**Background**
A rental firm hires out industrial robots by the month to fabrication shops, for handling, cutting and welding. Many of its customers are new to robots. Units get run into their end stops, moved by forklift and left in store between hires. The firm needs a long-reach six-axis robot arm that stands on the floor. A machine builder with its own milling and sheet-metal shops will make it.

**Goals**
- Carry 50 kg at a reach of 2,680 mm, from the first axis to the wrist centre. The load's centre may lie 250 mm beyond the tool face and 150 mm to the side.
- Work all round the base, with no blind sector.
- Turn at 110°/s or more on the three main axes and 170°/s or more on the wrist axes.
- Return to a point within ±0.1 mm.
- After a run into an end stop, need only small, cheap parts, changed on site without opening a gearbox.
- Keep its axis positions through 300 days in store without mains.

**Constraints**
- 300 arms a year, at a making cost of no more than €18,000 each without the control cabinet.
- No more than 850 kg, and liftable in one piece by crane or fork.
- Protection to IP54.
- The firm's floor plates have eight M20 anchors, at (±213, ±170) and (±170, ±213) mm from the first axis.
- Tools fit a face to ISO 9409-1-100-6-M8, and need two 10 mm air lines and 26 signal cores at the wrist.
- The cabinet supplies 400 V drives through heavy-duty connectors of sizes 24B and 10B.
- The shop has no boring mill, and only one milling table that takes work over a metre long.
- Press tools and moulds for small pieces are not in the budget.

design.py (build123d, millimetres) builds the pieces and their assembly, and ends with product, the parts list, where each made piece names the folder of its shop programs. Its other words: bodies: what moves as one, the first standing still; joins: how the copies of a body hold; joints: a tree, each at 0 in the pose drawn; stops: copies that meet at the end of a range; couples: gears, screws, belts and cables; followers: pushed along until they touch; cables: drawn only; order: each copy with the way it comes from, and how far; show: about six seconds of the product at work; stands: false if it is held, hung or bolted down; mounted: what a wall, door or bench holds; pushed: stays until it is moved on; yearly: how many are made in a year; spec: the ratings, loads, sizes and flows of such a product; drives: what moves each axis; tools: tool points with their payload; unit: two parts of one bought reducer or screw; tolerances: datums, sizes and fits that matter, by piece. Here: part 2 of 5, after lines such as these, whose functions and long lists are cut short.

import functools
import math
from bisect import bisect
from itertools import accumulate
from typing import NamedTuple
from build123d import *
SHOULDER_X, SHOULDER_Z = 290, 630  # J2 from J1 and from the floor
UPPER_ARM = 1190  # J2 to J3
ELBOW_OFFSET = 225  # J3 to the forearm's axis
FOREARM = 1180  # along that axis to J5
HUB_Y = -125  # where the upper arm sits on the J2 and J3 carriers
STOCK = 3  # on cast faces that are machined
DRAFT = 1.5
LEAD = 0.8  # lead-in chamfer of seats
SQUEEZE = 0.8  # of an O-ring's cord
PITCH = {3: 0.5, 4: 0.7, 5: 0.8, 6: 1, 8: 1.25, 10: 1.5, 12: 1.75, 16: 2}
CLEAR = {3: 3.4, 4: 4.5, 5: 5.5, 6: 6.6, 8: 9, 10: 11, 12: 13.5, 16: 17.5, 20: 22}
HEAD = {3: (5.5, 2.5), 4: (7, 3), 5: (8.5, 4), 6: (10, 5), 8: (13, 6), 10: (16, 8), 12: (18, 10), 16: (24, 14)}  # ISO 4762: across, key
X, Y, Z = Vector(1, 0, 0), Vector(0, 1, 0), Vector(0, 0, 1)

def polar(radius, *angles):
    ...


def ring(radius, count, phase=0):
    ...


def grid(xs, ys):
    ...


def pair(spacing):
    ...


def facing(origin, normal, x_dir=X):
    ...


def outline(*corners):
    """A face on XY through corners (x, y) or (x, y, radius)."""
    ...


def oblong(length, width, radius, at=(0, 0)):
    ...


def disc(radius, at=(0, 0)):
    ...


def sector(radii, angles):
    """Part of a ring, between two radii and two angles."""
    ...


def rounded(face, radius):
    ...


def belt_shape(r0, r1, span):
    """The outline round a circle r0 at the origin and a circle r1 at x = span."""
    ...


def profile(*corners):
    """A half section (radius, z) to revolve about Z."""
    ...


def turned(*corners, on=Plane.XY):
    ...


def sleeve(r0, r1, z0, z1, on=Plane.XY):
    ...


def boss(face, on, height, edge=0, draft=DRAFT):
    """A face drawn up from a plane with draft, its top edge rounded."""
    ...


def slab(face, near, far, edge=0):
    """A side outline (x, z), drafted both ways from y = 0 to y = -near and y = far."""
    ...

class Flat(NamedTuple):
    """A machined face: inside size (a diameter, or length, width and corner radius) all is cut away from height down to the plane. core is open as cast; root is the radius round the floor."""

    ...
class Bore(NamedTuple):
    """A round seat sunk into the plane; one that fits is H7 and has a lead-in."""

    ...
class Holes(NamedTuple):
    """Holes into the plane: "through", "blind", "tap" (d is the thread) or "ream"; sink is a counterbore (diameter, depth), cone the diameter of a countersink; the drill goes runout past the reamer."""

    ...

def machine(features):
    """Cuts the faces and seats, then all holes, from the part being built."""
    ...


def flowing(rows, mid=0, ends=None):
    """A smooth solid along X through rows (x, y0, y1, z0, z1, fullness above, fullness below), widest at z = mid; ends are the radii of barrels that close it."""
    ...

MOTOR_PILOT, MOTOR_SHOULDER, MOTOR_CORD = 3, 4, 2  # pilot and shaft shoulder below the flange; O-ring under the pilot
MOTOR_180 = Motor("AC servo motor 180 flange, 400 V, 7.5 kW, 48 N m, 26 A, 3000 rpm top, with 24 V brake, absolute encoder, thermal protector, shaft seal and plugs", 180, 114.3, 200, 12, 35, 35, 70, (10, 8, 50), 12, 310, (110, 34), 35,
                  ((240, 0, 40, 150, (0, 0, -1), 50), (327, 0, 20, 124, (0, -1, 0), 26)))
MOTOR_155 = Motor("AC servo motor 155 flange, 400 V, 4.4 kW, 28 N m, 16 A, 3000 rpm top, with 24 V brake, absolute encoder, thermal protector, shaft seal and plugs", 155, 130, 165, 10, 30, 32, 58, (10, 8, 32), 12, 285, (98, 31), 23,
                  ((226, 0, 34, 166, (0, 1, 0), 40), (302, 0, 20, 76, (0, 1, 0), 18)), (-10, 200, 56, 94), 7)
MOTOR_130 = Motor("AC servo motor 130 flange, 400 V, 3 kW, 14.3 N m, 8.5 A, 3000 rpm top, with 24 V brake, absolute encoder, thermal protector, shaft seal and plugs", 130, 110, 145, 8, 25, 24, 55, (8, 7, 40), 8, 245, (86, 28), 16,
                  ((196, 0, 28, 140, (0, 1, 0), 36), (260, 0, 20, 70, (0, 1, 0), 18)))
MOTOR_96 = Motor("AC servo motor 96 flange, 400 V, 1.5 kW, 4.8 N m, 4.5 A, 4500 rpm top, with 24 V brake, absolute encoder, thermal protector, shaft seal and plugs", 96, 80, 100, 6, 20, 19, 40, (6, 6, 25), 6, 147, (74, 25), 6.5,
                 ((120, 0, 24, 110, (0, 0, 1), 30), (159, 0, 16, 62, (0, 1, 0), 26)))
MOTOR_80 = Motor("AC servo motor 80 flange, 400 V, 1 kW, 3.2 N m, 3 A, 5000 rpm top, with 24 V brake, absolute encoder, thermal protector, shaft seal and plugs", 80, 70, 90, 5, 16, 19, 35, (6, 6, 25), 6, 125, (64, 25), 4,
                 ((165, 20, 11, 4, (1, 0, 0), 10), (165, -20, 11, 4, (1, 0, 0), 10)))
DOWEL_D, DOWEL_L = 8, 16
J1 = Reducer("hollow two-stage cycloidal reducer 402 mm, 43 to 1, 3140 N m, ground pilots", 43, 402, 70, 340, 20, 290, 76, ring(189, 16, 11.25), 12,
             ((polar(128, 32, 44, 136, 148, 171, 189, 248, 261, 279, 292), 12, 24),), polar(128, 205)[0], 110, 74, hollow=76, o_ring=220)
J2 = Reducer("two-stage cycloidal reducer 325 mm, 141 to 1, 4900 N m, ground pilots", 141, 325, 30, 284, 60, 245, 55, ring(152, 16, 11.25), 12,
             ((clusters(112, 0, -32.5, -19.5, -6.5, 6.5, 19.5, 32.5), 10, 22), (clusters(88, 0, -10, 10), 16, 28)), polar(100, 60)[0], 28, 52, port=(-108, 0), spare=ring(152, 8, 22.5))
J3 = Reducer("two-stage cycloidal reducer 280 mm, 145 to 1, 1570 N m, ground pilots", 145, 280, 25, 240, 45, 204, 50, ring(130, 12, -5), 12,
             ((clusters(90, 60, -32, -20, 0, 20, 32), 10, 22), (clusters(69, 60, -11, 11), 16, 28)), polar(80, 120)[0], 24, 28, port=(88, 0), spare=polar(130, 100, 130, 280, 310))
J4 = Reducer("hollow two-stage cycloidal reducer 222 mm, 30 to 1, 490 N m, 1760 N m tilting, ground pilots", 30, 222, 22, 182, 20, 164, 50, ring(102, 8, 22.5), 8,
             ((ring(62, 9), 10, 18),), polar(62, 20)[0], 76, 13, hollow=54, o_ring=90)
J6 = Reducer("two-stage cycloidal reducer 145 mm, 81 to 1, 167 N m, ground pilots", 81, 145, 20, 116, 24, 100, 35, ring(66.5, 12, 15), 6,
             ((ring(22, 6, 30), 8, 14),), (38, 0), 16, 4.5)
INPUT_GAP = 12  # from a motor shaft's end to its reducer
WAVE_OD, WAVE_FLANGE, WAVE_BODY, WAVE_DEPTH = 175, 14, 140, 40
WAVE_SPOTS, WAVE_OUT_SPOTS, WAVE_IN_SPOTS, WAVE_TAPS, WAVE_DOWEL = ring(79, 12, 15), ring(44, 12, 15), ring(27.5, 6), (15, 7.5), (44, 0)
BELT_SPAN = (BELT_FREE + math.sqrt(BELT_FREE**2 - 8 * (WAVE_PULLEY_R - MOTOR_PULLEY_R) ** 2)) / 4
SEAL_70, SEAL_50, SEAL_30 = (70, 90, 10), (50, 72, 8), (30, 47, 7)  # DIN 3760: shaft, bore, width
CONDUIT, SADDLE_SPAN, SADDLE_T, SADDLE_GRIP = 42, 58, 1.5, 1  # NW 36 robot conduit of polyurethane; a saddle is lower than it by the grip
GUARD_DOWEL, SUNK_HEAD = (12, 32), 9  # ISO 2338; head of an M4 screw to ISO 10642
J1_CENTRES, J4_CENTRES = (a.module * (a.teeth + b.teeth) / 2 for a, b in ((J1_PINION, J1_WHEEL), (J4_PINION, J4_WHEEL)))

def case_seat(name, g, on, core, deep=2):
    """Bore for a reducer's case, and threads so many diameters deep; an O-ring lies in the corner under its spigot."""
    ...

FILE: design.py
def motor_seat(name, m, on, core=0):
    """Pilot bore and threads for a motor; an O-ring lies in the corner under its pilot."""
    return {f"{name} motor pilot": Bore(on, m.pilot, MOTOR_PILOT + SQUEEZE * MOTOR_CORD, core), f"{name} motor threads": Holes(on, m.spots, m.screw, math.ceil(m.screw_length - m.flange + 2 * PITCH[m.screw]), "tap")}


def seal_seat(name, seal, on, wall, core=0):
    """A lip seal's bore, with the way for its shaft through the rest of the wall."""
    return {f"{name} seal bore": Bore(on, seal[1], seal[2] + 1, core), f"{name} shaft way": Bore(on.offset(-seal[2] - 1), seal[0] + 6, wall, core, False)}


def below_pilot(on):
    return on.offset(-MOTOR_PILOT - SQUEEZE * MOTOR_CORD)


def port(on, depth):
    return Holes(on, [(0, 0)], 10, depth, "tap", fine=1)


def shifted(plane, x, y, z=0):
    return Plane(plane.location * Pos(x, y, z))


POINTER_SPOTS, POINTER_L, J1_POINTER_L, HUB_POINTER_L = pair(12), 18, 36, 44  # the line that a pointer is read against is scribed when its axis is zeroed

# ---------------------------------------------------------------- base
BASE_H, BASE_R, BASE_WALL, BASE_FLOOR = 220, (212, 203), 17, (166, 186)
FOOT_H, FOOT = 36, ((70, 100), (100, 70), (228, 112, 8), (240, 135, 8), (240, 215, 8), (215, 240, 8), (135, 240, 8), (112, 228, 8))
ANCHORS = grid((-213, 213), (-170, 170)) + grid((-170, 170), (-213, 213))  # for M20 anchors
FOOT_DOWELS = grid((-205, 205), (-205, 205))  # drilled only, to be reamed with the floor plate
RIB_ANGLES, RIB_TOP = (27, 63, 117, 243, 297, 333), 172
BOX_REAR, BOX_H, BOX_WALL = -354, 170, 13
BOX = ((BOX_REAR - 3 * STOCK, -106), (-303, -106, 20), (-265, -124, 20), (-120, -124), (-120, 124), (-265, 124, 20), (-303, 106, 20), (BOX_REAR - 3 * STOCK, 106))
WINDOW = (168, 138, 14)
POST_SIDE = ((-338, 90, 6), (-300, 94, 20), (-254, 113, 6))  # the stop post follows the facet of the box
POST_ROOM, POST_H, EAR_X, EAR_H, EAR_GAP, EAR_ROOT, SPINE_H = (52, 150, 12), 254, -296, 275, 70, 3, 210
DOG_X, DOG_NOSE, DOG_SWING, DOG_STRIKE = -315, 14, 27.5, 60  # pivot, half width, swing to each buffer, and how far out it meets it
BUFFER = (36, 17, 10)  # of the J1 stop
BASE_TOP = Plane.XY.offset(BASE_H)
BASE_REAR = facing((BOX_REAR, 0, BOX_H / 2), -X, -Y)
BASE_CUP = Plane.XY.offset(BASE_FLOOR[1] - 2)
DOG_SEAT = facing((DOG_X, 0, POST_H), Z)
DOG_SWUNG = {way: DOG_SEAT.rotated((0, 0, way * DOG_SWING)) for way in (-1, 1)}
BATTERY_SEAT, BATTERY_ROOM, BATTERY_DEEP = facing((-278, 130, 106), Y, -X), (112, 80, 10), 28  # walled off from the 400 V room
BATTERY_HATCH, BATTERY_SPOTS, BOARD_PLUG = (140, 108, 8), grid((-62, 0, 62), (-47, 47)), (-42, 0)
DRAIN = facing((0, BASE_R[1], BASE_FLOOR[1] + 4), Y)
EARTH_SEAT = facing((BOX_REAR + 34, 70, 34), -X, -Y)  # behind the connector plate, left bare
PLATE_SPOTS = [spot for spot in grid((-93, 0, 93), (-75, 0, 75)) if spot != (0, 0)]  # at the corners and in the middle of each edge, so that the gasket is pressed all round
FLOOR_SEAT, FLOOR_COVER_R, FLOOR_SPOTS = facing((0, 0, 9), -Z), 208, ring(202, 6, 30)
BASE_FEATURES = {
    "foot": Flat(facing((-58, 0, 0), -Z), (640, 510, 10)),
    "cover recess": Flat(FLOOR_SEAT, 2 * FLOOR_COVER_R + 2, FLOOR_SEAT.origin.Z, 2 * (BASE_R[0] - BASE_WALL - 1)),
    "cover threads": Holes(FLOOR_SEAT, FLOOR_SPOTS, 5, 12, "tap"),
    "top face": Flat(BASE_TOP, 2 * BASE_R[1] + 4, core=320),
    **case_seat("J1", J1, BASE_TOP, 320),
    "seal face": Flat(BASE_CUP, SEAL_70[1] + 10),
    **seal_seat("J1", SEAL_70, BASE_CUP, 10),
    "dog seat": Flat(shifted(DOG_SEAT, 18, 0), (110, EAR_GAP, 10), EAR_H - POST_H + 2, root=EAR_ROOT),
    **{f"ear {k}": Flat(shifted(swung, DOG_STRIKE, 0), (80, 2 * (DOG_NOSE + BUFFER[2]), 10), EAR_H - POST_H + 2, root=EAR_ROOT) for k, swung in enumerate(DOG_SWUNG.values(), 1)},
    "pivot thread": Holes(DOG_SEAT, [(0, 0)], 10, 20, "tap"),
    **{f"anchor seat {k + 1}": Flat(facing((*spot, FOOT_H - 1.5), Z), 40) for k, spot in enumerate(ANCHORS)},
    "anchor holes": Holes(Plane.XY.offset(FOOT_H - 1.5), ANCHORS, CLEAR[20], FOOT_H - 1.5),
    "foot dowel holes": Holes(Plane.XY.offset(FOOT_H), FOOT_DOWELS, DOWEL_D, FOOT_H + STOCK),
    "rear face": Flat(BASE_REAR, (236, 200, 10)),
    "plate threads": Holes(BASE_REAR, PLATE_SPOTS, 5, 12, "tap"),
    "earth seat": Flat(EARTH_SEAT, 22),
    "earth thread": Holes(EARTH_SEAT, [(0, 0)], 6, 12, "tap"),
    "battery face": Flat(BATTERY_SEAT, (BATTERY_HATCH[0] + 12, BATTERY_HATCH[1] + 12, 10), STOCK + 3),
    "battery pocket": Flat(BATTERY_SEAT.offset(-BATTERY_DEEP), BATTERY_ROOM, BATTERY_DEEP),
    "battery hatch threads": Holes(BATTERY_SEAT, BATTERY_SPOTS, 5, 12, "tap"),
    "battery lead hole": Holes(BATTERY_SEAT.offset(-BATTERY_DEEP), [BOARD_PLUG], 10, 16),
    "drain seat": Flat(DRAIN, 20),
    "grease drain": port(DRAIN, 10),
    "drain passage": Holes(DRAIN, [(0, 0)], 6, 46),
}


@functools.cache
def base_skin():
    floor, top, (low, high) = Plane.XY.offset(-STOCK), BASE_H + STOCK, BASE_R
    with BuildPart() as skin:
        add(boss(outline(*BOX), floor, BOX_H + STOCK, 6, 1))
        split(bisect_by=BASE_REAR.offset(STOCK), keep=Keep.BOTTOM)
        pad_top = BATTERY_SEAT.origin.Z + BATTERY_HATCH[1] / 2 + 3
        add(boss(oblong(BATTERY_HATCH[0] + 10, 44, 5, (BATTERY_SEAT.origin.X, BATTERY_SEAT.origin.Y + STOCK + 2 - 22)), floor, pad_top + STOCK, 2, 1))
        add(boss(oblong(130, 60, 8, (-240, 0)), Plane.XY.offset(BOX_H - 10), SPINE_H - BOX_H + 10, 5))  # spine from the stop post to the barrel
        plan, rear = outline(*POST_SIDE, *((x, -y, r) for x, y, r in POST_SIDE[::-1])), POST_SIDE[0][0] - 9
        add(boss(offset(plan, 6, mode=Mode.PRIVATE).face(), Plane.XY.offset(BOX_H - 10), 17, 3))
        post = boss(plan, Plane.XY.offset(BOX_H - 10), EAR_H - BOX_H + 10, 3, 1)
        add(post - Plane.XZ * Solid.extrude(Pos(0, 0, -BOX_H) * outline((EAR_X, POST_H - 4, 4), (EAR_X + 1, EAR_H + 5), (rear, EAR_H + 5), (rear, POST_H - 4)), (0, 0, 2 * BOX_H)))
        add(boss(disc(22, (DOG_X, 0)), Plane.XY.offset(POST_H - 10), 10 + STOCK))
        revolve(profile((0, -STOCK), (low + 10, -STOCK), (low + 9.5, 13, 3), (low, 15, 5), (high, top), (0, top)), Axis.Z)
        add([Rot(0, 0, turn) * boss(outline(*FOOT), floor, FOOT_H + STOCK, 4, 1) for turn in (0, 90, 180, 270)])
        rib = Solid.make_loft([Pos(0, 0, z) * oblong(reach - 190, thick, thick / 2 - 1, ((reach + 190) / 2, 0)).outer_wire() for z, reach, thick in ((-STOCK, 254, 20), (FOOT_H, 250, 18), (RIB_TOP, 207, 11))], True)
        add([Rot(0, 0, turn) * rib for turn in RIB_ANGLES])
        add(turned((0, BASE_FLOOR[1]), (J1.spigot / 2 - 7, BASE_FLOOR[1], 5), (J1.spigot / 2 - 5, top), (0, top)), mode=Mode.SUBTRACT)  # grease cup under the reducer
    return skin.part


@functools.cache
def base_room():
    """Open to the floor and to the connector plate."""
    with BuildPart() as room:
        revolve(profile((0, -STOCK), (BASE_R[0] - BASE_WALL, -STOCK), (BASE_R[1] - BASE_WALL + 2, BASE_FLOOR[0], 25), (0, BASE_FLOOR[0])), Axis.Z)
        add(boss(oblong(*WINDOW), facing((-150, 0, BOX_H / 2), -X, -Y), -150 - BOX_REAR + STOCK, draft=0))
        add(boss(oblong(160, 186, 20, (-200, 0)), Plane.XY.offset(BOX_WALL), BOX_H - 2 * BOX_WALL, 12))
        add(boss(oblong(*POST_ROOM, (EAR_X, 0)), Plane.XY.offset(BOX_H - 30), 82, 10))
        add(boss(oblong(34, 34, 9, (-8, -8)), EARTH_SEAT.offset(-24), 24 + STOCK, draft=0), mode=Mode.SUBTRACT)
    return room.part


def make_base():
    with BuildPart() as base:
        add(base_skin())
        add(base_room(), mode=Mode.SUBTRACT)
        machine(BASE_FEATURES)
    return base.part


# ---------------------------------------------------------------- turret
CARRIER_Z, NECK_R, DECK_Z, TROUGH_Z, DRUM_Z, DRUM_R, RIM_WALL = BASE_H + J1.out_z, 177, 316, 334, 405, 143, 14
RIM_Z, RIM_TILT = 429, 5.5  # the rim rises toward the far side
DECK_R, DECK_NEAR, DECK_BULGE, DECK_TOP = 220, 198, (204, 232), 470
GEAR_ROOM_R, GEAR_ROOF = 105, 387
MOTOR_WEB, MOTOR_WEB_Z = ((-96, 178), (96, 178), (86, 218, 22), (-86, 218, 22)), DRUM_Z - 2  # it joins the J1 motor's block to the rim, up to just under the motor's face
SHOULDER_R, CHEEK_Y, CHEEK_BACK, CHEEK_WALL = 173, 88, 36, 30
J2_SEAT_Y = HUB_Y + J2.out_z
J2_MOTOR_Y = J2_SEAT_Y + J2.depth + INPUT_GAP + MOTOR_180.shaft_length
CHEEK_NOSE = ((150, 560), (150, 322), (205, 322, 30), (330, 392, 400), (430, 490, 200), (459, 596))
CHEEK_SLOPE = ((-132, 400), (-20, 484, 500), (60, 566, 500), (146, 718), (240, 718), (240, 400))
CHEEK_POCKETS = ((((227, 440, 8), (283, 432, 8), (298, 392, 6), (215, 345, 6)), 45), (((302, 434, 5), (352, 440, 4), (314, 402, 4)), 25),
                 (((96, 585, 5), (10, 492, 8), (-50, 440, 4), (205, 425, 8), (205, 462, 6), (160, 496, 60), (110, 555, 60)), 14))
FAR_POCKET, FAR_POCKET_Y = ((166, 514, 3), (166, 340, 6), (201, 340, 12), (321, 406, 300), (394, 478, 5), (381, 490, 4), (265, 415, 145)), -32
LEDGE_R, LEDGE_ARC, LEDGE_Y = (167, 196), (210, 276), -123  # the rib under the shoulder; its ends are the J2 stops
POCKET_LOOP, LOOP_HOLLOW = ((110, 468, 4), (110, 514, 10), (124, 528, 6), (142, 528, 6), (176, 484, 4), (160, 468, 4)), ((120, 478, 4), (120, 524, 3), (150, 478, 4))
PEG_X, PEG_D, PEG_L, PEG_SUNK, PEG_PIN = 235, 36, 74, 60, 45  # below the deck, sunk in it, and the height of its cross screw
SIDE_PAD_X, SIDE_PAD_Y, SIDE_PAD_Z, SIDE_PAD = 100, -205, 367, (23, 70, 11)  # for the pair of fork or sling brackets that lift the robot
FAR_PAD_Y, SIDE_PAD_SPOTS = 235, grid((-SIDE_PAD_X, SIDE_PAD_X), (-22, 22))
BRACKET_Z, BRACKET_SPOTS = 420, [(30, -170), (105, -170)]
REAR_SEAT, REAR_SPOTS = facing((-179, -90, BRACKET_Z), Z, -Y), grid((0,), (25, 49))
SPOUT, SPOUT_R, SPOUT_FALL = (10, 8, 42), 240, 20  # across, bore, length; each drips so far from the axis, clear of the J1 reducer
SPOUT_ENDS = [Plane(Rot(0, 0, angle) * Pos(SPOUT_R, 0, TROUGH_Z - 14) * Rot(0, 90 + SPOUT_FALL, 0)) for angle in (40, 145)]
DECK_SPOTS = [(way * x, y) for x, y in ((56, 0), (48, -34)) for way in (-1, 1)]  # of the spacers that carry the deck bracket
NECK = facing((0, 0, CARRIER_Z - 4), -Z)
DRUM_TOP = Plane.XY.offset(DRUM_Z)
J1_MOTOR_SEAT = facing((0, J1_CENTRES, DRUM_Z), Z, -X)
J2_SEAT = facing((SHOULDER_X, J2_SEAT_Y, SHOULDER_Z), -Y)
J2_MOTOR_SEAT = facing((SHOULDER_X, J2_MOTOR_Y, SHOULDER_Z), Y, -X)
PEG_SEAT = facing((PEG_X, 0, DECK_Z), -Z)
PEG_SCREW_SEAT = facing((PEG_X, 46, DECK_Z + PEG_PIN), Y)
J1_POINTER_SEAT = facing((0, SIDE_PAD_Y, 328), -Y)
J2_POINTER_SEAT = facing((SHOULDER_X, -45, SHOULDER_Z + SHOULDER_R - 4), Z)
J1_FILL = shifted(DRUM_TOP, -80, 20)
J2_FILL = facing((SHOULDER_X, CHEEK_BACK - 2, SHOULDER_Z + 122), Y)
TUBE_SEAT = 2  # a cable tube's pressed seat is this much larger than its running land
TURRET_FEATURES = {
    "neck face": Flat(NECK, 2 * NECK_R + 6, core=200),
    "carrier pilot": Bore(NECK, J1.out_d, 4, 200),
    "carrier dowel": Holes(NECK.offset(-4), [(J1.dowel[0], -J1.dowel[1])], DOWEL_D, DOWEL_L / 2 + 1, "ream"),
    "peg seat": Flat(PEG_SEAT, (76, 116, 10), STOCK + 3),
    "peg bore": Bore(PEG_SEAT, PEG_D, PEG_SUNK),
    "peg screw seat": Flat(PEG_SCREW_SEAT, 18, 5),
    "peg screw hole": Holes(PEG_SCREW_SEAT, [(0, 0)], CLEAR[8], PEG_SCREW_SEAT.origin.Y - PEG_D / 2 + 2),
    "J1 motor face": Flat(J1_MOTOR_SEAT, (162, 162, 20)),
    **motor_seat("J1", MOTOR_155, J1_MOTOR_SEAT),
    "pinion way": Bore(below_pilot(J1_MOTOR_SEAT), 76, 16, fit=False),
    "tube face": Flat(DRUM_TOP, 82),
    "tube seat": Bore(DRUM_TOP, SEAL_70[0] + TUBE_SEAT, DRUM_Z - GEAR_ROOF + 1),
    "carrier screws": Holes(DRUM_TOP.offset(STOCK), J1.taps[0][0], CLEAR[12], DRUM_Z + STOCK - CARRIER_Z, sink=(20, STOCK)),
    "J1 fill seat": Flat(J1_FILL, 20),
    "J1 fill": port(J1_FILL, 23),
    "bracket face": Flat(facing((67, -170, BRACKET_Z), Z), (120, 40, 10)),
    "bracket threads": Holes(Plane.XY.offset(BRACKET_Z), BRACKET_SPOTS, 8, 18, "tap"),
    "rear bracket face": Flat(shifted(REAR_SEAT, 0, 37), (40, 62, 10)),
    "rear bracket threads": Holes(REAR_SEAT, REAR_SPOTS, 6, 15, "tap"),
    "J2 pointer seat": Flat(shifted(J2_POINTER_SEAT, 0, -20), (84, 66, 10), 5),
    "J2 pointer threads": Holes(J2_POINTER_SEAT, POINTER_SPOTS, 4, 8, "tap"),
    **{f"spacer seat {k}": Flat(shifted(DRUM_TOP, *spot), 18) for k, spot in enumerate(DECK_SPOTS, 1)},
    "spacer threads": Holes(DRUM_TOP, DECK_SPOTS, 5, 11, "tap"),
    **{f"drain {k}": Holes(end.offset(-20), [(0, 0)], SPOUT[0] + 0.1, 46) for k, end in enumerate(SPOUT_ENDS, 1)},
    "J2 flange seat": Flat(J2_SEAT, J2.od + 3, CHEEK_Y + J2_SEAT_Y + 1, 266),
    **case_seat("J2", J2, J2_SEAT, 266),
    "side pads": Flat(facing((0, SIDE_PAD_Y, SIDE_PAD_Z - 8), -Y), (250, 110, 10)),
    "pad threads": Holes(facing((0, SIDE_PAD_Y, SIDE_PAD_Z), -Y), SIDE_PAD_SPOTS, 12, 16, "tap"),
    "far pads": Flat(facing((0, FAR_PAD_Y, SIDE_PAD_Z), Y), (250, 100, 10)),
    "far pad threads": Holes(facing((0, FAR_PAD_Y, SIDE_PAD_Z), Y), SIDE_PAD_SPOTS, 12, 24, "tap"),
    "pointer threads": Holes(J1_POINTER_SEAT, POINTER_SPOTS, 4, 10, "tap"),
    "J2 motor face": Flat(J2_MOTOR_SEAT, (200, 200, 10)),
    **motor_seat("J2", MOTOR_180, J2_MOTOR_SEAT),
    **seal_seat("J2", SEAL_50, below_pilot(J2_MOTOR_SEAT), 61),
    "J2 fill seat": Flat(J2_FILL, 20),
    "J2 fill": port(J2_FILL, 38),
}


def deck_body(low, inset=0):
    """Round, flat on the near side and bulged for the J1 motor; it narrows downward to low."""
    top = facing((0, 0, DECK_TOP), -Z)
    flat = disc(DECK_R - inset) & oblong(3 * DECK_R, 2 * DECK_R, 1, (0, DECK_NEAR - inset - DECK_R))
    corner = outline((0, 0), (DECK_R - 6 - inset, 0), (DECK_R - 11 - inset, DECK_NEAR - inset, 60 - inset), (0, DECK_NEAR - inset))
    bulge = outline(*((way * (DECK_BULGE[0] / 2 + 8 - inset), 0) for way in (-1, 1)), *((way * (DECK_BULGE[0] / 2 - inset), inset - DECK_BULGE[1], 36 - inset) for way in (1, -1)))
    with BuildPart() as body:
        add([boss(face, top, DECK_TOP - low, draft=3) for face in (flat.faces()[0], corner, bulge)])
    return body.part


def cheek_outlines():
    """Side outlines of the shoulder housing and of the wall that climbs to it."""
    return (disc(SHOULDER_R, (SHOULDER_X, SHOULDER_Z)) + outline(*CHEEK_NOSE)).faces()[0], outline(*CHEEK_SLOPE)


@functools.cache
def turret_deck():
    """The deck as a full block, its underside a shallow cone."""
    with BuildPart() as deck:
        add(deck_body(DECK_Z - 8))
        revolve(profile((0, CARRIER_Z - 4 - STOCK), (NECK_R, CARRIER_Z - 4 - STOCK), (NECK_R, DECK_Z - 2), (300, DECK_Z + 6), (300, 500), (0, 500)), Axis.Z, mode=Mode.INTERSECT)
        add(sleeve(0, NECK_R, CARRIER_Z - 4 - STOCK, DECK_Z))
    return deck.part


@functools.cache
def turret_cheek():
    """The shoulder housing with its nose, wall and stop boss."""
    housing, wall = cheek_outlines()
    with BuildPart() as cheek:
        add(slab(housing, CHEEK_Y, CHEEK_BACK, 5))
        add(boss(wall, facing((0, CHEEK_WALL - CHEEK_Y, 0), -Y), CHEEK_WALL - 1, 12))
        add(boss(oblong(184, 184, 30), shifted(J2_MOTOR_SEAT, 0, 0, CHEEK_BACK - 5 - J2_MOTOR_Y), J2_MOTOR_Y + STOCK + 5 - CHEEK_BACK, draft=3))
        for corners, depth in CHEEK_POCKETS:
            add(boss(outline(*((x, -z, r) for x, z, r in corners)), facing((0, -CHEEK_Y - 1, 0), Y), depth + 1, 2.5, 2), mode=Mode.SUBTRACT)
        add(boss(outline(*FAR_POCKET), facing((0, CHEEK_BACK + 1, 0), -Y), CHEEK_BACK + 1 - FAR_POCKET_Y, 2.5, 0), mode=Mode.SUBTRACT)
        root = facing((0, 20 - CHEEK_Y, 0), -Y)
        add(boss(Pos(SHOULDER_X, SHOULDER_Z) * rounded(sector(LEDGE_R, LEDGE_ARC), 3), root, root.origin.Y - LEDGE_Y, 2))
        add(boss(outline(*POCKET_LOOP), root, 32, 2))
        add(boss(outline(*((x, -z, r) for x, z, r in LOOP_HOLLOW)), facing((0, -CHEEK_Y - 13, 0), Y), 12, 1, 3), mode=Mode.SUBTRACT)
        add(slab(oblong(60, 76, 4, (PEG_X + 4, DECK_Z - STOCK + 38)), 56, PEG_SCREW_SEAT.origin.Y + STOCK, 4))
        r = J2.spigot / 2 - STOCK
        add(turned((0, -J2.depth - 9), (r - 7, -J2.depth - 9, 4), (r - 3, -J2.depth - 1), (r, 20), (0, 20), on=J2_SEAT), mode=Mode.SUBTRACT)
    return cheek.part


@functools.cache
def turret_room():
    """The gear room over the J1 carrier."""
    with BuildPart() as room:
        revolve(profile((0, CARRIER_Z - 4 - STOCK), (GEAR_ROOM_R, CARRIER_Z - 4 - STOCK), (GEAR_ROOM_R, GEAR_ROOF, 6), (0, GEAR_ROOF)), Axis.Z)
        add(turned((0, DECK_Z + 10), (58, DECK_Z + 10, 8), (58, GEAR_ROOF, 6), (0, GEAR_ROOF), on=Plane((0, J1_CENTRES, 0))))
        add([boss(disc(15, spot), J1_MOTOR_SEAT.offset(GEAR_ROOF - DRUM_Z - 9), 10, draft=0) for spot in MOTOR_155.spots if spot[1] > 0], mode=Mode.SUBTRACT)  # they keep the motor's threads blind
    return room.part


@functools.cache
def turret_casting():
    floor = Plane.XY.offset(TROUGH_Z - 5)
    with BuildPart() as casting:
        add(turret_deck())
        split(bisect_by=facing((0, 0, RIM_Z), Z).rotated((RIM_TILT, 0, 0)), keep=Keep.BOTTOM)
        add(deck_body(TROUGH_Z, RIM_WALL), mode=Mode.SUBTRACT)
        add(boss(disc(DRUM_R + 2), floor, DRUM_Z + STOCK - TROUGH_Z + 5, 3))
        add(boss(oblong(160, 164, 20, (0, J1_CENTRES - 2)), floor, DRUM_Z + STOCK - TROUGH_Z + 5, draft=0))
        add(boss(outline(*MOTOR_WEB), floor, MOTOR_WEB_Z - TROUGH_Z + 5, draft=0))
        add([boss(disc(14, spot), floor, BRACKET_Z + STOCK - TROUGH_Z + 5) for spot in BRACKET_SPOTS])
        add(boss(oblong(26, 48, 12, (0, 37)), REAR_SEAT.offset(TROUGH_Z - 5 - BRACKET_Z), BRACKET_Z + STOCK - TROUGH_Z + 5))
        pads, far_pads = facing((0, -182, 0), -Y), facing((0, 178, SIDE_PAD_Z), Y)
        add([boss(oblong(SIDE_PAD[0] + 4, SIDE_PAD[1] + 4, SIDE_PAD[2], (way * SIDE_PAD_X, 0)), far_pads, FAR_PAD_Y + STOCK - far_pads.origin.Y) for way in (-1, 1)])
        add([boss(oblong(SIDE_PAD[0] + 1, SIDE_PAD[1] + 1, SIDE_PAD[2], (way * SIDE_PAD_X, SIDE_PAD_Z)), pads.offset(-4), STOCK - SIDE_PAD_Y - 178) for way in (-1, 1)])
        add(boss(oblong(26, 16, 4, (0, J1_POINTER_SEAT.origin.Z)), pads, STOCK - SIDE_PAD_Y - 182))
        add(boss(outline((-120, TROUGH_Z - 5), (200, TROUGH_Z - 5), (200, 402), (-120, 402)), facing((0, CHEEK_WALL - CHEEK_Y, 0), -Y), CHEEK_WALL - 2, draft=0))  # the wall's root in the trough
        add(turret_cheek())
        add(turret_room(), mode=Mode.SUBTRACT)
    return casting.part


def make_turret():
    with BuildPart() as turret:
        add(turret_casting())
        machine(TURRET_FEATURES)
    return turret.part


# ---------------------------------------------------------------- upper arm: x from J2 to J3, y to the rear, z away from the reducers
HUB_R, ARM_MID = (142, 123), 44
ARM_ROWS = ((-HUB_R[0], -HUB_R[0], HUB_R[0], 6, 64, 5, 5), (20, -141, 145, 6, 78, 5, 5), (90, -126, 154, 6, 102, 3.8, 5), (200, -95, 163, 4, 136, 2.9, 4), (320, -69, 166, 2, 149, 2.6, 3.2), (470, -47, 168, 0, 152, 2.5, 2.8),
            (620, -35, 168, 0, 150, 2.5, 2.8), (770, -41, 164, 0, 146, 2.5, 2.8), (900, -57, 157, 2, 138, 2.6, 3.2), (1000, -75, 149, 4, 126, 2.9, 4), (1100, -105, 136, 6, 98, 3.8, 5), (1175, -121, 125, 6, 76, 5, 5),
            (UPPER_ARM + HUB_R[1], -HUB_R[1], HUB_R[1], 6, 62, 5, 5))
ARM_ROOM_ROWS = ((140, -60, 90, 52, 92, 3, 4), (205, -68, 128, 34, 118, 2.9, 3.5), (320, -53, 150, 17, 134, 2.6, 3), (470, -32, 153, 14, 138, 2.5, 2.7), (620, -20, 153, 14, 136, 2.5, 2.7), (770, -26, 149, 14, 132, 2.5, 2.7),
                 (900, -40, 140, 17, 124, 2.6, 3), (990, -48, 116, 34, 111, 2.9, 3.5), (1050, -45, 80, 52, 88, 3, 4))
WELL_R, WELL_Z, SHELF_Z, RECESS_REACH, PAD_Z, HUB_RIM, HUB_RELIEF = (127, 106), 28, 42, 196, 31, 5, 2
HUBS = ((0, 1, J2), (UPPER_ARM, -1, J3))  # x, the way to the arm's middle, reducer
CLAMP_Y, CLAMP_Z, CLAMP_FIX, CLAMP_SADDLE = 21, 50, 164, 104
FIXTURE_OUT, FIXTURE_ANGLES = 25, (-3, 5, 13, 21)  # holes for the screws that hold the arm on the table, beyond each carrier
ARM_PADS = ((244, 48, 149, 103), (942, 42, 141, 88))  # x, y, top, angle
PAD_SIZE, PAD_SPAN = (70, 28, 6), 48
SHELF_RIB_Y, SHELF_RIB_H = 52, 12  # beside each clamp plate
STOP_LUG_ROOT = 22


class Stop(NamedTuple):
    """A lug under a hub, with a steel cup on each end. The cups' mouths lie at these angles, and meet their stops 2 degrees past each end of the range."""

    x: int
    angles: tuple
    radius: float  # of the cups' axes
    drop: int  # of those axes below the arm
    radii: tuple  # of the lug
    cup: tuple  # across, bore, length, floor
    screw: int

    def seat(self, k):
        """Where cup k stands on the lug."""
        way = 2 * k - 1
        return Plane(Pos(self.x, 0, -self.drop) * Rot(0, 0, self.angles[k]) * Pos(self.radius, -way * self.cup[2]) * Rot(-90 * way, 0, 0))

    @property
    def height(self):
        return self.drop + self.cup[0] / 2 + 2


STOPS = {"J2": Stop(0, (-12, 43), 182, 17, (166, 209), (28, 20, 52, 6), 8), "J3": Stop(UPPER_ARM, (136, 197), 158, 32, (146, 172), (20, 15, 32, 4), 6)}


def hub_plane(x, z):
    return Plane((x, 0, z))


def arm_pad(x, y, z, angle):
    return Plane((x, y, z)).rotated((0, 0, angle))


def stop_lug(stop):
    """As cast, with stock on both ends; it is drawn upside down."""
    inner, outer = ([polar(r, -angle)[0] for angle in (stop.angles[1] - turn, sum(stop.angles) / 2, stop.angles[0] + turn)] for r in stop.radii for turn in [math.degrees(math.asin((stop.cup[2] - STOCK) / r))])
    plan = outline(*((*corner, radius) for corner, radius in zip(outer + inner[::-1], (4, 60, 4, 4, 60, 4))))
    return boss(plan, facing((stop.x, 0, STOP_LUG_ROOT), -Z), STOP_LUG_ROOT + stop.height, draft=1)


def lug_face(stop, k):
    seat, floor = stop.seat(k), stop.cup[0] / 2 + 3
    return Flat(facing(seat.offset(12).origin + Z * floor, -Z, seat.x_dir), (72, 24, 10), floor + stop.height - stop.drop + 1)

def hub_features(name, x, way, g):
    face, seat = facing((x, 0, -HUB_RIM), -Z), hub_plane(x, PAD_Z + 2)
    clamp = [(way * CLAMP_FIX, CLAMP_Y + side * SADDLE_SPAN / 2) for side in (-1, 1)]
    return {
        f"{name} rim": Flat(face, g.out_d + 24, core=g.out_d - 12),
        f"{name} carrier pilot": Bore(face, g.out_d, HUB_RIM, g.out_d - 146),
        f"{name} dowel": Holes(face.offset(-HUB_RIM), [(g.dowel[0], -g.dowel[1])], DOWEL_D, DOWEL_L / 2 + 1, "ream"),
        **{f"{name} lug {k + 1}": lug_face(STOPS[name], k) for k in (0, 1)},
        **{f"{name} cup thread {k + 1}": Holes(STOPS[name].seat(k), [(0, 0)], STOPS[name].screw, 2 * STOPS[name].screw, "tap") for k in (0, 1)},
        **{f"{name} M{d} screws": Holes(seat, spots, CLEAR[d], PAD_Z + 2, sink=(HEAD[d][0] + 2, 2)) for spots, d, _ in g.taps},
        f"{name} plug seat": Flat(shifted(hub_plane(x, PAD_Z), *g.port), 18, 3),
        f"{name} grease port": Holes(hub_plane(x, PAD_Z), [g.port], 10, PAD_Z + 2, "tap", fine=1),
        f"{name} fixture holes": Holes(hub_plane(x, CLAMP_Z), polar(g.out_d / 2 + FIXTURE_OUT, *(90 - 90 * way + way * turn for turn in FIXTURE_ANGLES)), CLEAR[8], CLAMP_Z - STOCK),  # under the clamp plate
        f"{name} clamp threads": Holes(hub_plane(x, CLAMP_Z), clamp, 6, 15, "tap"),
    }


ARM_FEATURES = {
    **hub_features("J2", *HUBS[0]),
    **hub_features("J3", *HUBS[1]),
    **{f"pad {k + 1} face": Flat(arm_pad(*pad), (PAD_SIZE[0] + 6, PAD_SIZE[1] + 6, 6)) for k, pad in enumerate(ARM_PADS)},
    **{f"pad {k + 1} threads": Holes(arm_pad(*pad), pair(PAD_SPAN), 8, 10, "tap") for k, pad in enumerate(ARM_PADS)},
}


@functools.cache
def arm_skin():
    with BuildPart() as skin:
        add(flowing(ARM_ROWS, ARM_MID, HUB_R))
        for x, _, g in HUBS:
            r = g.out_d / 2 + 10
            add(turned((0, HUB_RELIEF), (r - 82, HUB_RELIEF), (r - 77, -STOCK), (r - 14, -STOCK), (r - 13, -HUB_RIM - STOCK), (r, -HUB_RIM - STOCK), (r + 1, 32), (0, 32), on=hub_plane(x, 0)))
        add([boss(oblong(PAD_SIZE[0] + 1, PAD_SIZE[1] + 1, PAD_SIZE[2]), arm_pad(*pad).offset(-24), 24 + STOCK) for pad in ARM_PADS])
        add([stop_lug(stop) for stop in STOPS.values()])
    return skin.part


def clamp_ribs():
    """Each clamp plate lies on two, between two narrow ones that run from the well's edge to the wall."""
    ribs = []
    for (x, way, _), r in zip(HUBS, WELL_R):
        for side in (-1, 1):
            y = CLAMP_Y + side * SHELF_RIB_Y
            ribs += [boss(oblong(70, 18, 6, (way * (CLAMP_FIX + 10), CLAMP_Y + side * SADDLE_SPAN / 2)), hub_plane(x, WELL_Z), CLAMP_Z - WELL_Z),
                     boss(oblong(90, 10, 4, (way * (math.sqrt(r**2 - y**2) + 50), y)), hub_plane(x, WELL_Z), SHELF_Z + SHELF_RIB_H - WELL_Z, 2)]
    return ribs


@functools.cache
def arm_recess(hub, top=170):
    """The oval hollow over a hub: a shelf with the clamp's ribs, and a round well with the screws' pads."""
    (x, way, g), r = HUBS[hub], WELL_R[hub]
    with BuildPart() as recess:
        for z in (SHELF_Z, top):
            grow = (z - SHELF_Z) * math.tan(math.radians(DRAFT))
            with BuildSketch(hub_plane(x, z)):
                with BuildLine():
                    oval = EllipticalCenterArc((0, 0), RECESS_REACH + grow, r + grow, start_angle=-90, arc_size=180, rotation=90 - 90 * way)
                    ThreePointArc(oval @ 1, (-way * (r + grow), 0), oval @ 0)
                make_face()
        loft(ruled=True)
        add(turned((0, WELL_Z), (r - 2, WELL_Z, 3), (r - 1, SHELF_Z + 1), (0, SHELF_Z + 1), on=hub_plane(x, 0)))
        with BuildSketch(hub_plane(x, WELL_Z)):
            for spots, d, _ in g.taps:
                with Locations(spots):
                    Circle(HEAD[d][0] / 2 + 7)
            with Locations(g.port):
                Circle(14)
        extrude(amount=PAD_Z + 2 - WELL_Z, mode=Mode.SUBTRACT)
        add(clamp_ribs(), mode=Mode.SUBTRACT)
    return recess.part


@functools.cache
def arm_room():
    return flowing(ARM_ROOM_ROWS, 70).cut(*clamp_ribs())


def make_upper_arm():
    with BuildPart() as arm:
        add(arm_skin())
        add(arm_room(), mode=Mode.SUBTRACT)
        add([arm_recess(0), arm_recess(1)], mode=Mode.SUBTRACT)
        machine(ARM_FEATURES)
    return arm.part


# ---------------------------------------------------------------- elbow housing: x along the forearm, z square to it, J3 below the origin
BARREL_R, ELBOW_FRONT, ELBOW_R, ELBOW_BACK, RELIEF_R = 128, 249, 146, 26, 174
J3_SEAT_Y = HUB_Y + J3.out_z
J3_MOTOR_Y = J3_SEAT_Y + J3.depth + INPUT_GAP + MOTOR_130.shaft_length
J4_SEAT_X, J4_MOTOR_X, J4_MOTOR_ANGLE, J4_ROOM = 206, 120, 36, (137, 174)
BARREL = ((0, -20), (92, -20, 10), (120, 52, 150), (BARREL_R - 1, 110, 150), (BARREL_R, ELBOW_FRONT + STOCK), (0, ELBOW_FRONT + STOCK))
SHROUD_EDGE = ((101, 150), (101, 30, 110), (66, -32, 110), (-60, -92), (-60, 150))
ELBOW_NECK = ((-50, -92), (30, -60), (188, -60), (188, -130, 20), (152, -176, 60), (143, -235), (-50, -235))
ELBOW_WEB = ((130, -110), (ELBOW_FRONT - 4, -110), (ELBOW_FRONT - 4, -146, 4), (178, -158, 40), (148, -226), (130, -226))  # also the J4 stop
LUG_ANGLES, LUG_R = (117, 158, 190), 161
POSTS_X, POST_TOP = (158, 220), 165
CLAMP_X, CLAMP_ANGLE, CLAMP_PAD_R = 189, 48, 131
GUARD_R, GUARD_H, GUARD_MIDDLE, GUARD_ARC, GUARD_PITCH = (147, 171), 40, 34, 50, 14
ALONG_X = facing((0, 0, 0), X, Y)
J3_SEAT = facing((0, J3_SEAT_Y, -ELBOW_OFFSET), -Y)
J3_MOTOR_SEAT = facing((0, J3_MOTOR_Y, -ELBOW_OFFSET), Y, -X)
J4_SEAT = ALONG_X.offset(J4_SEAT_X)
J4_WAY = Vector(0, *polar(1, J4_MOTOR_ANGLE)[0])
J4_MOTOR_SEAT = facing(X * J4_MOTOR_X + J4_WAY * J4_CENTRES, -X, J4_WAY.cross(X))
ELBOW_REAR = facing((J4_MOTOR_X, 0, 0), -X, Y)
ELBOW_PAD = facing((123, -BARREL_R - 1, -3), -Y)
J4_POINTER_SEAT = facing((ELBOW_FRONT - POINTER_L, 2 - BARREL_R, 0), -Y, Z)
CLAMP_WAY = Vector(0, *polar(1, 180 - CLAMP_ANGLE)[0])
ELBOW_CLAMP = facing(X * CLAMP_X + CLAMP_WAY * CLAMP_PAD_R, CLAMP_WAY)
GUARD_SEAT = Plane(J3_SEAT.location * Rot(0, 0, GUARD_MIDDLE))
GUARD_SPOTS = polar(sum(GUARD_R) / 2, -GUARD_PITCH, 0, GUARD_PITCH)
GUARD_DOWELS = polar(sum(GUARD_R) / 2, -GUARD_PITCH / 2, GUARD_PITCH / 2)  # they take the blow, not the screws
GUARD_DOWEL_ZONE = 0.02  # both are round, to share it, so each pair of holes is reamed in one holding and held to this position
GUARD_BOSS = 16  # round the thread that lies nearest to the edge
J3_POINTER_SEAT = facing((0, -31, 3 - ELBOW_R - ELBOW_OFFSET), -Z, -X)  # on the housing, where no stop can shift it
END_SEAT, END_SPOTS = facing((0, ELBOW_BACK - 2, -128), Y, -Z), grid((-11, 11), (26,))  # for the bracket at the conduit's end
J3_FILL = facing((0, ELBOW_BACK - 2, -ELBOW_OFFSET - 102), Y)
J4_FILL, J4_VENT = (facing((J4_MOTOR_X, y, z), -X, Y) for y, z in ((-50, 50), (-45, -32)))
ELBOW_FEATURES = {
    "front face": Flat(ALONG_X.offset(ELBOW_FRONT), 2 * BARREL_R + 6, core=216),
    "J4 flange seat": Flat(J4_SEAT, J4.od + 4, ELBOW_FRONT - J4_SEAT_X, 156),
    **case_seat("J4", J4, J4_SEAT, 156),
    "J4 motor face": Flat(J4_MOTOR_SEAT, 130),
    **motor_seat("J4", MOTOR_96, J4_MOTOR_SEAT),
    "pinion way": Bore(below_pilot(J4_MOTOR_SEAT), 52, 14, fit=False),
    "seal face": Flat(ELBOW_REAR, SEAL_50[1] + 6),
    **seal_seat("J4", SEAL_50, ELBOW_REAR, 8),
    "J4 fill seat": Flat(J4_FILL, 20),
    "J4 fill": port(J4_FILL, 21),
    "J4 vent seat": Flat(J4_VENT, 20),
    "J4 vent": port(J4_VENT, 21),
    "J3 face": Flat(J3_SEAT, 2 * RELIEF_R - 2, core=222),
    **case_seat("J3", J3, J3_SEAT, 222),
    "guard threads": Holes(GUARD_SEAT, GUARD_SPOTS, 10, 20, "tap"),
    "guard dowels": Holes(GUARD_SEAT, GUARD_DOWELS, GUARD_DOWEL[0], GUARD_DOWEL[1] / 2, "ream"),
    "J3 pointer seat": Flat(shifted(J3_POINTER_SEAT, 0, -20), (84, 66, 10), 5),
    "J3 pointer threads": Holes(J3_POINTER_SEAT, POINTER_SPOTS, 4, 8, "tap"),
    "pad face": Flat(ELBOW_PAD, (56, 80, 10)),
    "pad threads": Holes(ELBOW_PAD, grid((-13, 13), (-22, 22)), 6, 9, "tap"),
    "pointer seat": Flat(shifted(J4_POINTER_SEAT, 0, -8), (56, 44, 10)),
    "pointer threads": Holes(J4_POINTER_SEAT, POINTER_SPOTS, 4, 8, "tap"),
    "J3 motor face": Flat(J3_MOTOR_SEAT, (150, 150, 10)),
    **motor_seat("J3", MOTOR_130, J3_MOTOR_SEAT),
    **seal_seat("J3", SEAL_50, below_pilot(J3_MOTOR_SEAT), 46),
    "J3 fill seat": Flat(J3_FILL, 20),
    "J3 fill": port(J3_FILL, 46),
    "end bracket face": Flat(shifted(END_SEAT, 0, 18), (48, 52, 10)),
    "end bracket threads": Holes(END_SEAT, END_SPOTS, 6, 15, "tap"),
    "clamp threads": Holes(ELBOW_CLAMP, pair(SADDLE_SPAN), 6, 11, "tap"),
    "post threads": Holes(Plane.XY.offset(POST_TOP), [(x, 0) for x in POSTS_X], 8, 16, "tap"),
}


@functools.cache
def elbow_skin():
    """With the barrel still whole behind the motor's wall."""
    near, centre = STOCK - J3_SEAT_Y, (0, -ELBOW_OFFSET)
    with BuildPart() as skin:
        add(turned(*BARREL, on=ALONG_X))
        add(turned((0, -72), (44, -72), (75, -22, 50), (75, 60), (0, 60), on=J4_MOTOR_SEAT))  # bulge round the J4 motor
        add(slab(oblong(44, 68, 6, (ELBOW_PAD.origin.X, ELBOW_PAD.origin.Z)), STOCK - ELBOW_PAD.origin.Y, 10))
        add(boss(oblong(88, 42, 8, (CLAMP_X, ELBOW_CLAMP.origin.Z)), Plane.XZ, BARREL_R).split(ELBOW_CLAMP, Keep.BOTTOM))
        add(turned((0, STOCK), (RELIEF_R, STOCK), (RELIEF_R + 3, 70), (0, 70), on=J3_SEAT), mode=Mode.SUBTRACT)  # room for the J3 reducer and the guard
        add(slab(disc(ELBOW_R + 1, centre), near, ELBOW_BACK, 3))
        add(slab(outline(*ELBOW_NECK), near, ELBOW_BACK - 4, 3))
        add(slab(outline(*ELBOW_WEB), 10, 10, 4))
        add(slab(Pos(centre) * Rot(0, 0, GUARD_MIDDLE) * disc(GUARD_BOSS, GUARD_SPOTS[0]), near, 8, 2))
        add(boss(oblong(138, 138, 18), J3_MOTOR_SEAT.offset(ELBOW_BACK - 6 - J3_MOTOR_Y), J3_MOTOR_Y + STOCK + 6 - ELBOW_BACK, draft=3))
        add([slab(Pos(centre) * Rot(0, 0, angle) * oblong(30, 28, 5, (LUG_R - 15, 0)), 50, 14, 3) for angle in LUG_ANGLES])
        add([slab(oblong(18, 50, 2, (x, POST_TOP - 25)), 16, 16, 1.5) for x in POSTS_X])
        r = J3.spigot / 2 - STOCK
        add(turned((0, -J3.depth - 12), (r - 8, -J3.depth - 12, 6), (r - 3, -J3.depth - 1), (r, STOCK), (0, STOCK), on=J3_SEAT), mode=Mode.SUBTRACT)
    return skin.part


@functools.cache
def elbow_rooms():
    """The room of the J4 reducer and its gears, and the open shroud behind the motor's wall."""
    (rear, front), top = J4_ROOM, ELBOW_FRONT + STOCK
    with BuildPart() as gears:
        add(turned((0, rear), (100, rear, 8), (100, front, 8), (80, front), (80, J4_SEAT_X - J4.depth + 1), (J4.spigot / 2 - STOCK, J4_SEAT_X - J4.depth + 1), (J4.spigot / 2 - STOCK, J4_SEAT_X + STOCK),
                   (J4.od / 2 - 1, J4_SEAT_X + STOCK), (J4.od / 2 - 1, top), (0, top), on=ALONG_X))
        add(boss(oblong(48, 50, 14, (-16, -88)), ALONG_X.offset(rear + 1), front - rear - 2, 5, 0))  # a sump, which cores out the neck
        add(sleeve(0, 29, J4_MOTOR_X - front + 1, J4_MOTOR_X - rear - 1, J4_MOTOR_SEAT))
        add([boss(disc(9, spot), J4_MOTOR_SEAT.offset(J4_MOTOR_X - rear - 3), 4, draft=0) for spot in MOTOR_96.spots if spot[1] > 0], mode=Mode.SUBTRACT)  # they keep the motor's threads blind
    with BuildPart() as shroud:
        add(turned((0, -60), (70, -60), (107, 55, 150), (113, J4_MOTOR_X - STOCK, 5), (0, J4_MOTOR_X - STOCK), on=ALONG_X))
        add(sleeve(0, 66, STOCK, 130, J4_MOTOR_SEAT))
        split(bisect_by=Plane.XY.offset(ELBOW_R + 5 - ELBOW_OFFSET))
        extrude(Plane.XZ * outline(*SHROUD_EDGE), 150, both=True)
        add(slab(disc(ELBOW_R + 1, (0, -ELBOW_OFFSET)), STOCK - J3_SEAT_Y, ELBOW_BACK, 3), mode=Mode.SUBTRACT)
        add(slab(Pos(0, -ELBOW_OFFSET) * Rot(0, 0, LUG_ANGLES[0]) * oblong(30, 28, 5, (LUG_R - 15, 0)), 50, 14, 3), mode=Mode.SUBTRACT)
    return gears.part, shroud.part


def make_elbow_housing():
    with BuildPart() as elbow:
        add(elbow_skin())
        add(elbow_rooms(), mode=Mode.SUBTRACT)
        machine(ELBOW_FEATURES)
    return elbow.part


# ---------------------------------------------------------------- forearm ring, on the J4 carrier
RING_X, RING_T, RING_HUB, RING_HUB_H, RING_FLAT = ELBOW_FRONT + 1, 32, 156, 4, 122
RING_RECESS = J4_SEAT_X + J4.out_z - RING_X
FOREARM_SPOTS, FOREARM_DOWELS = ring(116, 10), ring(116, 2, 54)  # a round dowel and a diamond one centre the forearm, which is too long to have a pilot bored in its end
RING_BRACKET_SEAT, RING_BRACKET_SPOTS = facing((-33, 0, RING_T + RING_HUB_H), Z, Y), grid((-8, 8), (14.5,))  # beside the cable tube
RING_PROFILE = [((SEAL_50[0] + TUBE_SEAT) / 2, RING_RECESS), (J4.out_d / 2, RING_RECESS), (J4.out_d / 2, LEAD), (J4.out_d / 2 + LEAD, 0), (BARREL_R - 1, 0), (BARREL_R, 1), (BARREL_R, RING_T - 1), (BARREL_R - 1, RING_T),
                (RING_HUB / 2, RING_T), (RING_HUB / 2, RING_T + RING_HUB_H - LEAD), (RING_HUB / 2 - LEAD, RING_T + RING_HUB_H), ((SEAL_50[0] + TUBE_SEAT) / 2 + LEAD, RING_T + RING_HUB_H),
                ((SEAL_50[0] + TUBE_SEAT) / 2, RING_T + RING_HUB_H - LEAD)]
J4_DOG_SEAT, J4_DOG_SPOTS, J4_DOG_W = facing((0, RING_FLAT, RING_T / 2), Y, Z), pair(14), 20
RING_FEATURES = {
    "carrier screws": Holes(Plane.XY.offset(RING_T + RING_HUB_H), J4.taps[0][0], CLEAR[10], RING_T + RING_HUB_H - RING_RECESS),
    "forearm threads": Holes(Plane.XY.offset(RING_T), FOREARM_SPOTS, 8, 20, "tap"),
    "forearm dowels": Holes(Plane.XY.offset(RING_T), FOREARM_DOWELS, DOWEL_D, DOWEL_L / 2, "ream"),
    "bracket threads": Holes(RING_BRACKET_SEAT, RING_BRACKET_SPOTS, 5, 10, "tap"),
    "carrier dowel": Holes(facing((0, 0, RING_RECESS), -Z), [(J4.dowel[0], -J4.dowel[1])], DOWEL_D, DOWEL_L / 2 + 1, "ream"),
    "stop slot": Flat(J4_DOG_SEAT, (RING_T + 24, J4_DOG_W + 0.1, 10), BARREL_R - RING_FLAT + 0.5),  # its walls take the blow, not the screws
    "stop threads": Holes(J4_DOG_SEAT, J4_DOG_SPOTS, 6, 11, "tap"),
}


def make_forearm_ring():
    with BuildPart() as part:
        revolve(profile(*RING_PROFILE), Axis.Z)
        machine(RING_FEATURES)
    return part.part


# ---------------------------------------------------------------- forearm, in the elbow housing's coordinates
ROOT_X, ROOT_T = RING_X + RING_T, 18  # the flange's back stays as its core leaves it, flat and without draft
ROOT_CHAMFER = STOCK + 1  # cast on the flange's rim, so that facing leaves no sharp edge
FOREARM_ROWS = ((ROOT_X + 10, -106, 106, -106, 106, 2, 2), (380, -94, 94, -94, 94, 2, 2), (460, -81, 81, -82, 82, 2.1, 2.1), (600, -86, 74, -79, 79, 2.3, 2.3), (720, -100, 68, -82, 82, 2.5, 2.5), (800, -114, 64, -89, 89, 2.9, 2.9),
                (880, -132, 60, -98, 98, 3.5, 3.5), (960, -150, 52, -100, 100, 4, 4), (1040, -156, 16, -99, 99, 4, 4), (1110, -156, -30, -97, 97, 4.5, 4.5), (1185, -152, -56, -92, 92, 4.5, 4.5))
FOREARM_ROOM_ROWS = ((ROOT_X - STOCK, -84, 84, -84, 84, 2, 2), (330, -88, 88, -88, 88, 2, 2), (380, -83, 83, -83, 83, 2, 2), (460, -71, 71, -72, 72, 2.1, 2.1), (600, -76, 64, -69, 69, 2.3, 2.3), (720, -90, 58, -72, 72, 2.5, 2.5),
                     (800, -104, 54, -79, 79, 2.9, 2.9), (880, -119, 50, -88, 88, 3.5, 3.5), (950, -123, 43, -89, 89, 4, 4), (1002, -123, 26, -88, 88, 4, 4))
FACET = ((380, 75, 42, 57), (900, 140, 43, 72))  # the flat rib on the near side: x, its distance, half widths of the flat and of its bevels
FOREARM_WALL, CROWN = 10, 1
CHEEK_FACE, CHEEK_INNER, WRIST_NOTCH = -165, -84, FOREARM - 168
COVER_R, COVER_WALL, BELT_FLOOR = (78, 96), 14, -135
J5_MOTOR_X, J5_SEAT_Y, J5_SEAT_D, PLATE_Y = FOREARM - BELT_SPAN, -106, WAVE_OD + 2, -138
COVER_EDGE = 8  # from the cover's outline to its screws
COVER_SPOTS = [(x, way * y) for x, y in ((-257, 62), (-130, 78), (0, 88)) for way in (-1, 1)] + [(COVER_R[1] - COVER_EDGE, 0)]  # about J5
COVER_JACKS = [(-72, way * 82.5) for way in (-1, 1)]
MOTOR_PLATE_SPOTS = grid((-10, 50), (-54, 54))
SPACER_SEAT, SPACER_SPOTS = facing((FOREARM, BELT_FLOOR - 1, 0), -Y), [(x, way * y) for x, y in ((-146, 56), (-72, 62)) for way in (-1, 1)]  # they carry the belt guard
CHEEK_BLEND = (24, 40)  # behind the cover: how far it reaches, and how deep
HATCH_X, HATCH_SPOTS, HATCH_WINDOW = 795, grid((-37.5, 37.5), (-27.5, 27.5)), (56, 38, 10)
FOREARM_PAD = facing((346, -104, 0), -Y)
FOREARM_BOSSES = ((628, -20, 89), (958, -118, 106), (958, -118, -106), (1150, -112, 104))
FOREARM_ROOT = facing((ROOT_X, 0, 0), -X, Y)
COVER_SEAT = facing((FOREARM, CHEEK_FACE, 0), -Y)
J5_SEAT = facing((FOREARM, J5_SEAT_Y, 0), Y)
MOTOR_PLATE_SEAT = facing((J5_MOTOR_X, PLATE_Y, 0), -Y)
FACET_SLOPE = (FACET[1][1] - FACET[0][1]) / (FACET[1][0] - FACET[0][0])
HATCH_SEAT = facing((HATCH_X, -FACET[0][1] - FACET_SLOPE * (HATCH_X - FACET[0][0]) - 0.5, 0), (-FACET_SLOPE, -1, 0), (1, -FACET_SLOPE, 0))
FOREARM_FEATURES = {
    "root face": Flat(FOREARM_ROOT, 2 * BARREL_R + 6, core=160),
    "ring screws": Holes(FOREARM_ROOT, FOREARM_SPOTS, CLEAR[8], ROOT_T),
    "ring dowels": Holes(FOREARM_ROOT, [(x, -y) for x, y in FOREARM_DOWELS], DOWEL_D, DOWEL_L / 2 + 1, "ream", runout=0.5),
    "cover face": Flat(shifted(COVER_SEAT, -103, 0), (420, 210, 10), STOCK + 3),
    "cover threads": Holes(COVER_SEAT, COVER_SPOTS, 5, 14, "tap"),
    "motor plate seat": Flat(shifted(MOTOR_PLATE_SEAT, 20, 0), (96, 128, 10), PLATE_Y - CHEEK_FACE),
    "motor plate threads": Holes(MOTOR_PLATE_SEAT, MOTOR_PLATE_SPOTS, 5, 11, "tap"),
    **{f"spacer seat {k}": Flat(shifted(SPACER_SEAT, *spot), 18) for k, spot in enumerate(SPACER_SPOTS, 1)},
    "spacer threads": Holes(SPACER_SEAT, SPACER_SPOTS, 5, 13, "tap"),
    "pad face": Flat(FOREARM_PAD, (36, 90, 10), STOCK + 3),
    "pad threads": Holes(FOREARM_PAD, grid((0,), (-27.5, 27.5)), 8, 10, "tap"),
    "hatch seat": Flat(HATCH_SEAT, (96, 76, 10)),
    "hatch threads": Holes(HATCH_SEAT, HATCH_SPOTS, 5, 10, "tap"),
    "J5 flange seat": Flat(J5_SEAT, J5_SEAT_D, CHEEK_INNER - J5_SEAT_Y + 2, 130),
    "J5 spigot bore": Bore(J5_SEAT, WAVE_BODY, J5_SEAT_Y - BELT_FLOOR + 1, 130),
    "J5 case threads": Holes(J5_SEAT, WAVE_SPOTS, 6, 19, "tap"),
    **{f"boss {k + 1} thread": Holes(facing(at, Z * math.copysign(1, at[2])), [(0, 0)], 6, 10, "tap") for k, at in enumerate(FOREARM_BOSSES)},
}


def cover_outline(inset=0):
    """About J5."""
    return Pos(-BELT_SPAN, 0) * belt_shape(COVER_R[0] - inset, COVER_R[1] - inset, BELT_SPAN)


def facet_rib(inset=0, span=(0, 1)):
    wires = []
    for share in span:
        x, out, flat, bevel = (a + share * (b - a) for a, b in zip(*FACET))
        side = [(x, inset + CROWN - out, flat - inset / 2), (x, inset / 2 + 21 - out, bevel - inset), (x, -20, bevel + 4 - inset)]
        corners = side + [(x, y, -z) for x, y, z in side[::-1]]
        wires.append(Wire([*(Edge.make_line(a, b) for a, b in zip(corners, corners[1:])), Edge.make_three_point_arc(corners[-1], (x, inset - out, 0), corners[0])]))
    return Solid.make_loft(wires, True)


@functools.cache
def forearm_skin():
    with BuildPart() as skin:
        add(flowing(FOREARM_ROWS))
        add(facet_rib())
        add(turned((0, ROOT_X - STOCK), (BARREL_R - ROOT_CHAMFER, ROOT_X - STOCK), (BARREL_R, ROOT_X - STOCK + ROOT_CHAMFER), (BARREL_R, ROOT_X + ROOT_T), (0, ROOT_X + ROOT_T), on=ALONG_X))
        add(boss(cover_outline(), COVER_SEAT.offset(CHEEK_FACE - CHEEK_INNER - 4), CHEEK_INNER + 4 - CHEEK_FACE + STOCK, draft=0))
        add(Solid.make_loft([COVER_SEAT.offset(-1 - share * CHEEK_BLEND[1]) * disc(COVER_R[0] - 2, (-BELT_SPAN - share * CHEEK_BLEND[0], 0)).outer_wire() for share in (0, 1)], True))
        add(boss(oblong(92, 72, 9), HATCH_SEAT.offset(-4), 6, draft=0))
        add(boss(oblong(23, 77, 11), FOREARM_PAD.offset(-18), 18 + STOCK))
        add([boss(disc(10), facing((x, y, z - math.copysign(32, z)), Z * math.copysign(1, z)), 32, 2) for x, y, z in FOREARM_BOSSES])
        for way in (-1, 1):  # room for the wrist body to swing
            notch = [Pos(0, 0, way * z) * outline((WRIST_NOTCH - z / 40, 120), (WRIST_NOTCH - z / 40, CHEEK_INNER - z / 40, 22), (1300, CHEEK_INNER - z / 40), (1300, 120)).outer_wire() for z in (0, 112)]
            add(Solid.make_loft(notch, True), mode=Mode.SUBTRACT)
    return skin.part


@functools.cache
def forearm_room():
    """Tube, motor room, belt room and reducer pocket."""
    floor = COVER_SEAT.offset(CHEEK_FACE - BELT_FLOOR)
    with BuildPart() as room:
        add(flowing(FOREARM_ROOM_ROWS))
        add(facet_rib(FOREARM_WALL, (0.12, 0.92)))
        add([boss(disc(7, spot), HATCH_SEAT.offset(-16), 10, draft=0) for spot in HATCH_SPOTS], mode=Mode.SUBTRACT)
        add(boss(oblong(*HATCH_WINDOW), HATCH_SEAT.offset(-25), 30, draft=0))
        add(boss(cover_outline(COVER_WALL), floor, BELT_FLOOR - CHEEK_FACE + STOCK, draft=0) - boss(oblong(92, 150, 5, (18 - BELT_SPAN, 0)), floor, BELT_FLOOR - PLATE_Y + 2, draft=0))
        add(boss(outline((-62, -22, 8), (-44, -44, 10), (44, -44, 8), (44, 44, 8), (-44, 44, 10), (-62, 22, 8)), MOTOR_PLATE_SEAT.offset(-28), 36, draft=0))
        add(boss((oblong(100, 124, 14, (-110, 0)) - disc(J5_SEAT_D / 2 + FOREARM_WALL)).face(), floor.offset(-36), 37, draft=0))  # a wall parts this pocket from the reducer's seat
        add(turned((0, BELT_FLOOR - J5_SEAT_Y - 1), (WAVE_BODY / 2 - STOCK, BELT_FLOOR - J5_SEAT_Y - 1), (WAVE_BODY / 2 - STOCK, STOCK), (WAVE_OD / 2 - 2, STOCK), (WAVE_OD / 2 - 2, 26), (0, 26), on=J5_SEAT))
        add([boss(disc(8, spot), floor.offset(-37), 37 + 1 + STOCK, draft=0) for spot in SPACER_SPOTS], mode=Mode.SUBTRACT)
    return room.part


def make_forearm():
    with BuildPart() as forearm:
        add(forearm_skin())
        add(forearm_room(), mode=Mode.SUBTRACT)
        machine(FOREARM_FEATURES)
    return forearm.part


# ---------------------------------------------------------------- wrist cover: about J5, on its gasket face
COVER_H, COVER_SKIN, COVER_SCREW_Z = 74, 5, 68  # its raw inside stands 3 mm or more off the belt guard and the clamps
COVER_FEATURES = {
    "gasket face": Flat(facing((-103, 0, 0), -Z), (420, 210, 10)),
    "screw holes": Holes(Plane.XY.offset(COVER_H), COVER_SPOTS, CLEAR[5], COVER_H, sink=(10, COVER_H - COVER_SCREW_Z)),
    "screw reliefs": Holes(facing((0, 0, 0), -Z), COVER_SPOTS, CLEAR[6], COVER_H / 2, "blind"),
    "jacking threads": Holes(facing((0, 0, 0), -Z), COVER_JACKS, 6, 18, "tap"),
    "jacking holes": Holes(Plane.XY.offset(COVER_H), COVER_JACKS, 7.5, COVER_H - 17, "blind"),
}


def cover_skin():
    return boss(cover_outline(), Plane.XY.offset(-STOCK), COVER_H + STOCK, 11)


def cover_room():
    with BuildPart() as room:
        add(boss(cover_outline(COVER_SKIN + 1), Plane.XY.offset(-STOCK), COVER_H + STOCK - COVER_SKIN, 7))
        add([boss(disc(8, (x, -y)), facing((0, 0, COVER_H), -Z), COVER_H + STOCK, draft=0) for x, y in COVER_SPOTS + COVER_JACKS], mode=Mode.SUBTRACT)
    return room.part


def make_wrist_cover():
    with BuildPart() as cover:
        add(cover_skin())
        add(cover_room(), mode=Mode.SUBTRACT)
        machine(COVER_FEATURES)
    return cover.part


# ---------------------------------------------------------------- wrist body: z toward the tool, y along J5
J6_SEAT_Z, WRIST_TOP, WRIST_FAR, WRIST_R, WRIST_BORE, WRIST_WALL = 125, -68, 69, 66, 57, 12
J6_MOTOR_Z = J6_SEAT_Z - J6.depth - INPUT_GAP - MOTOR_80.shaft_length
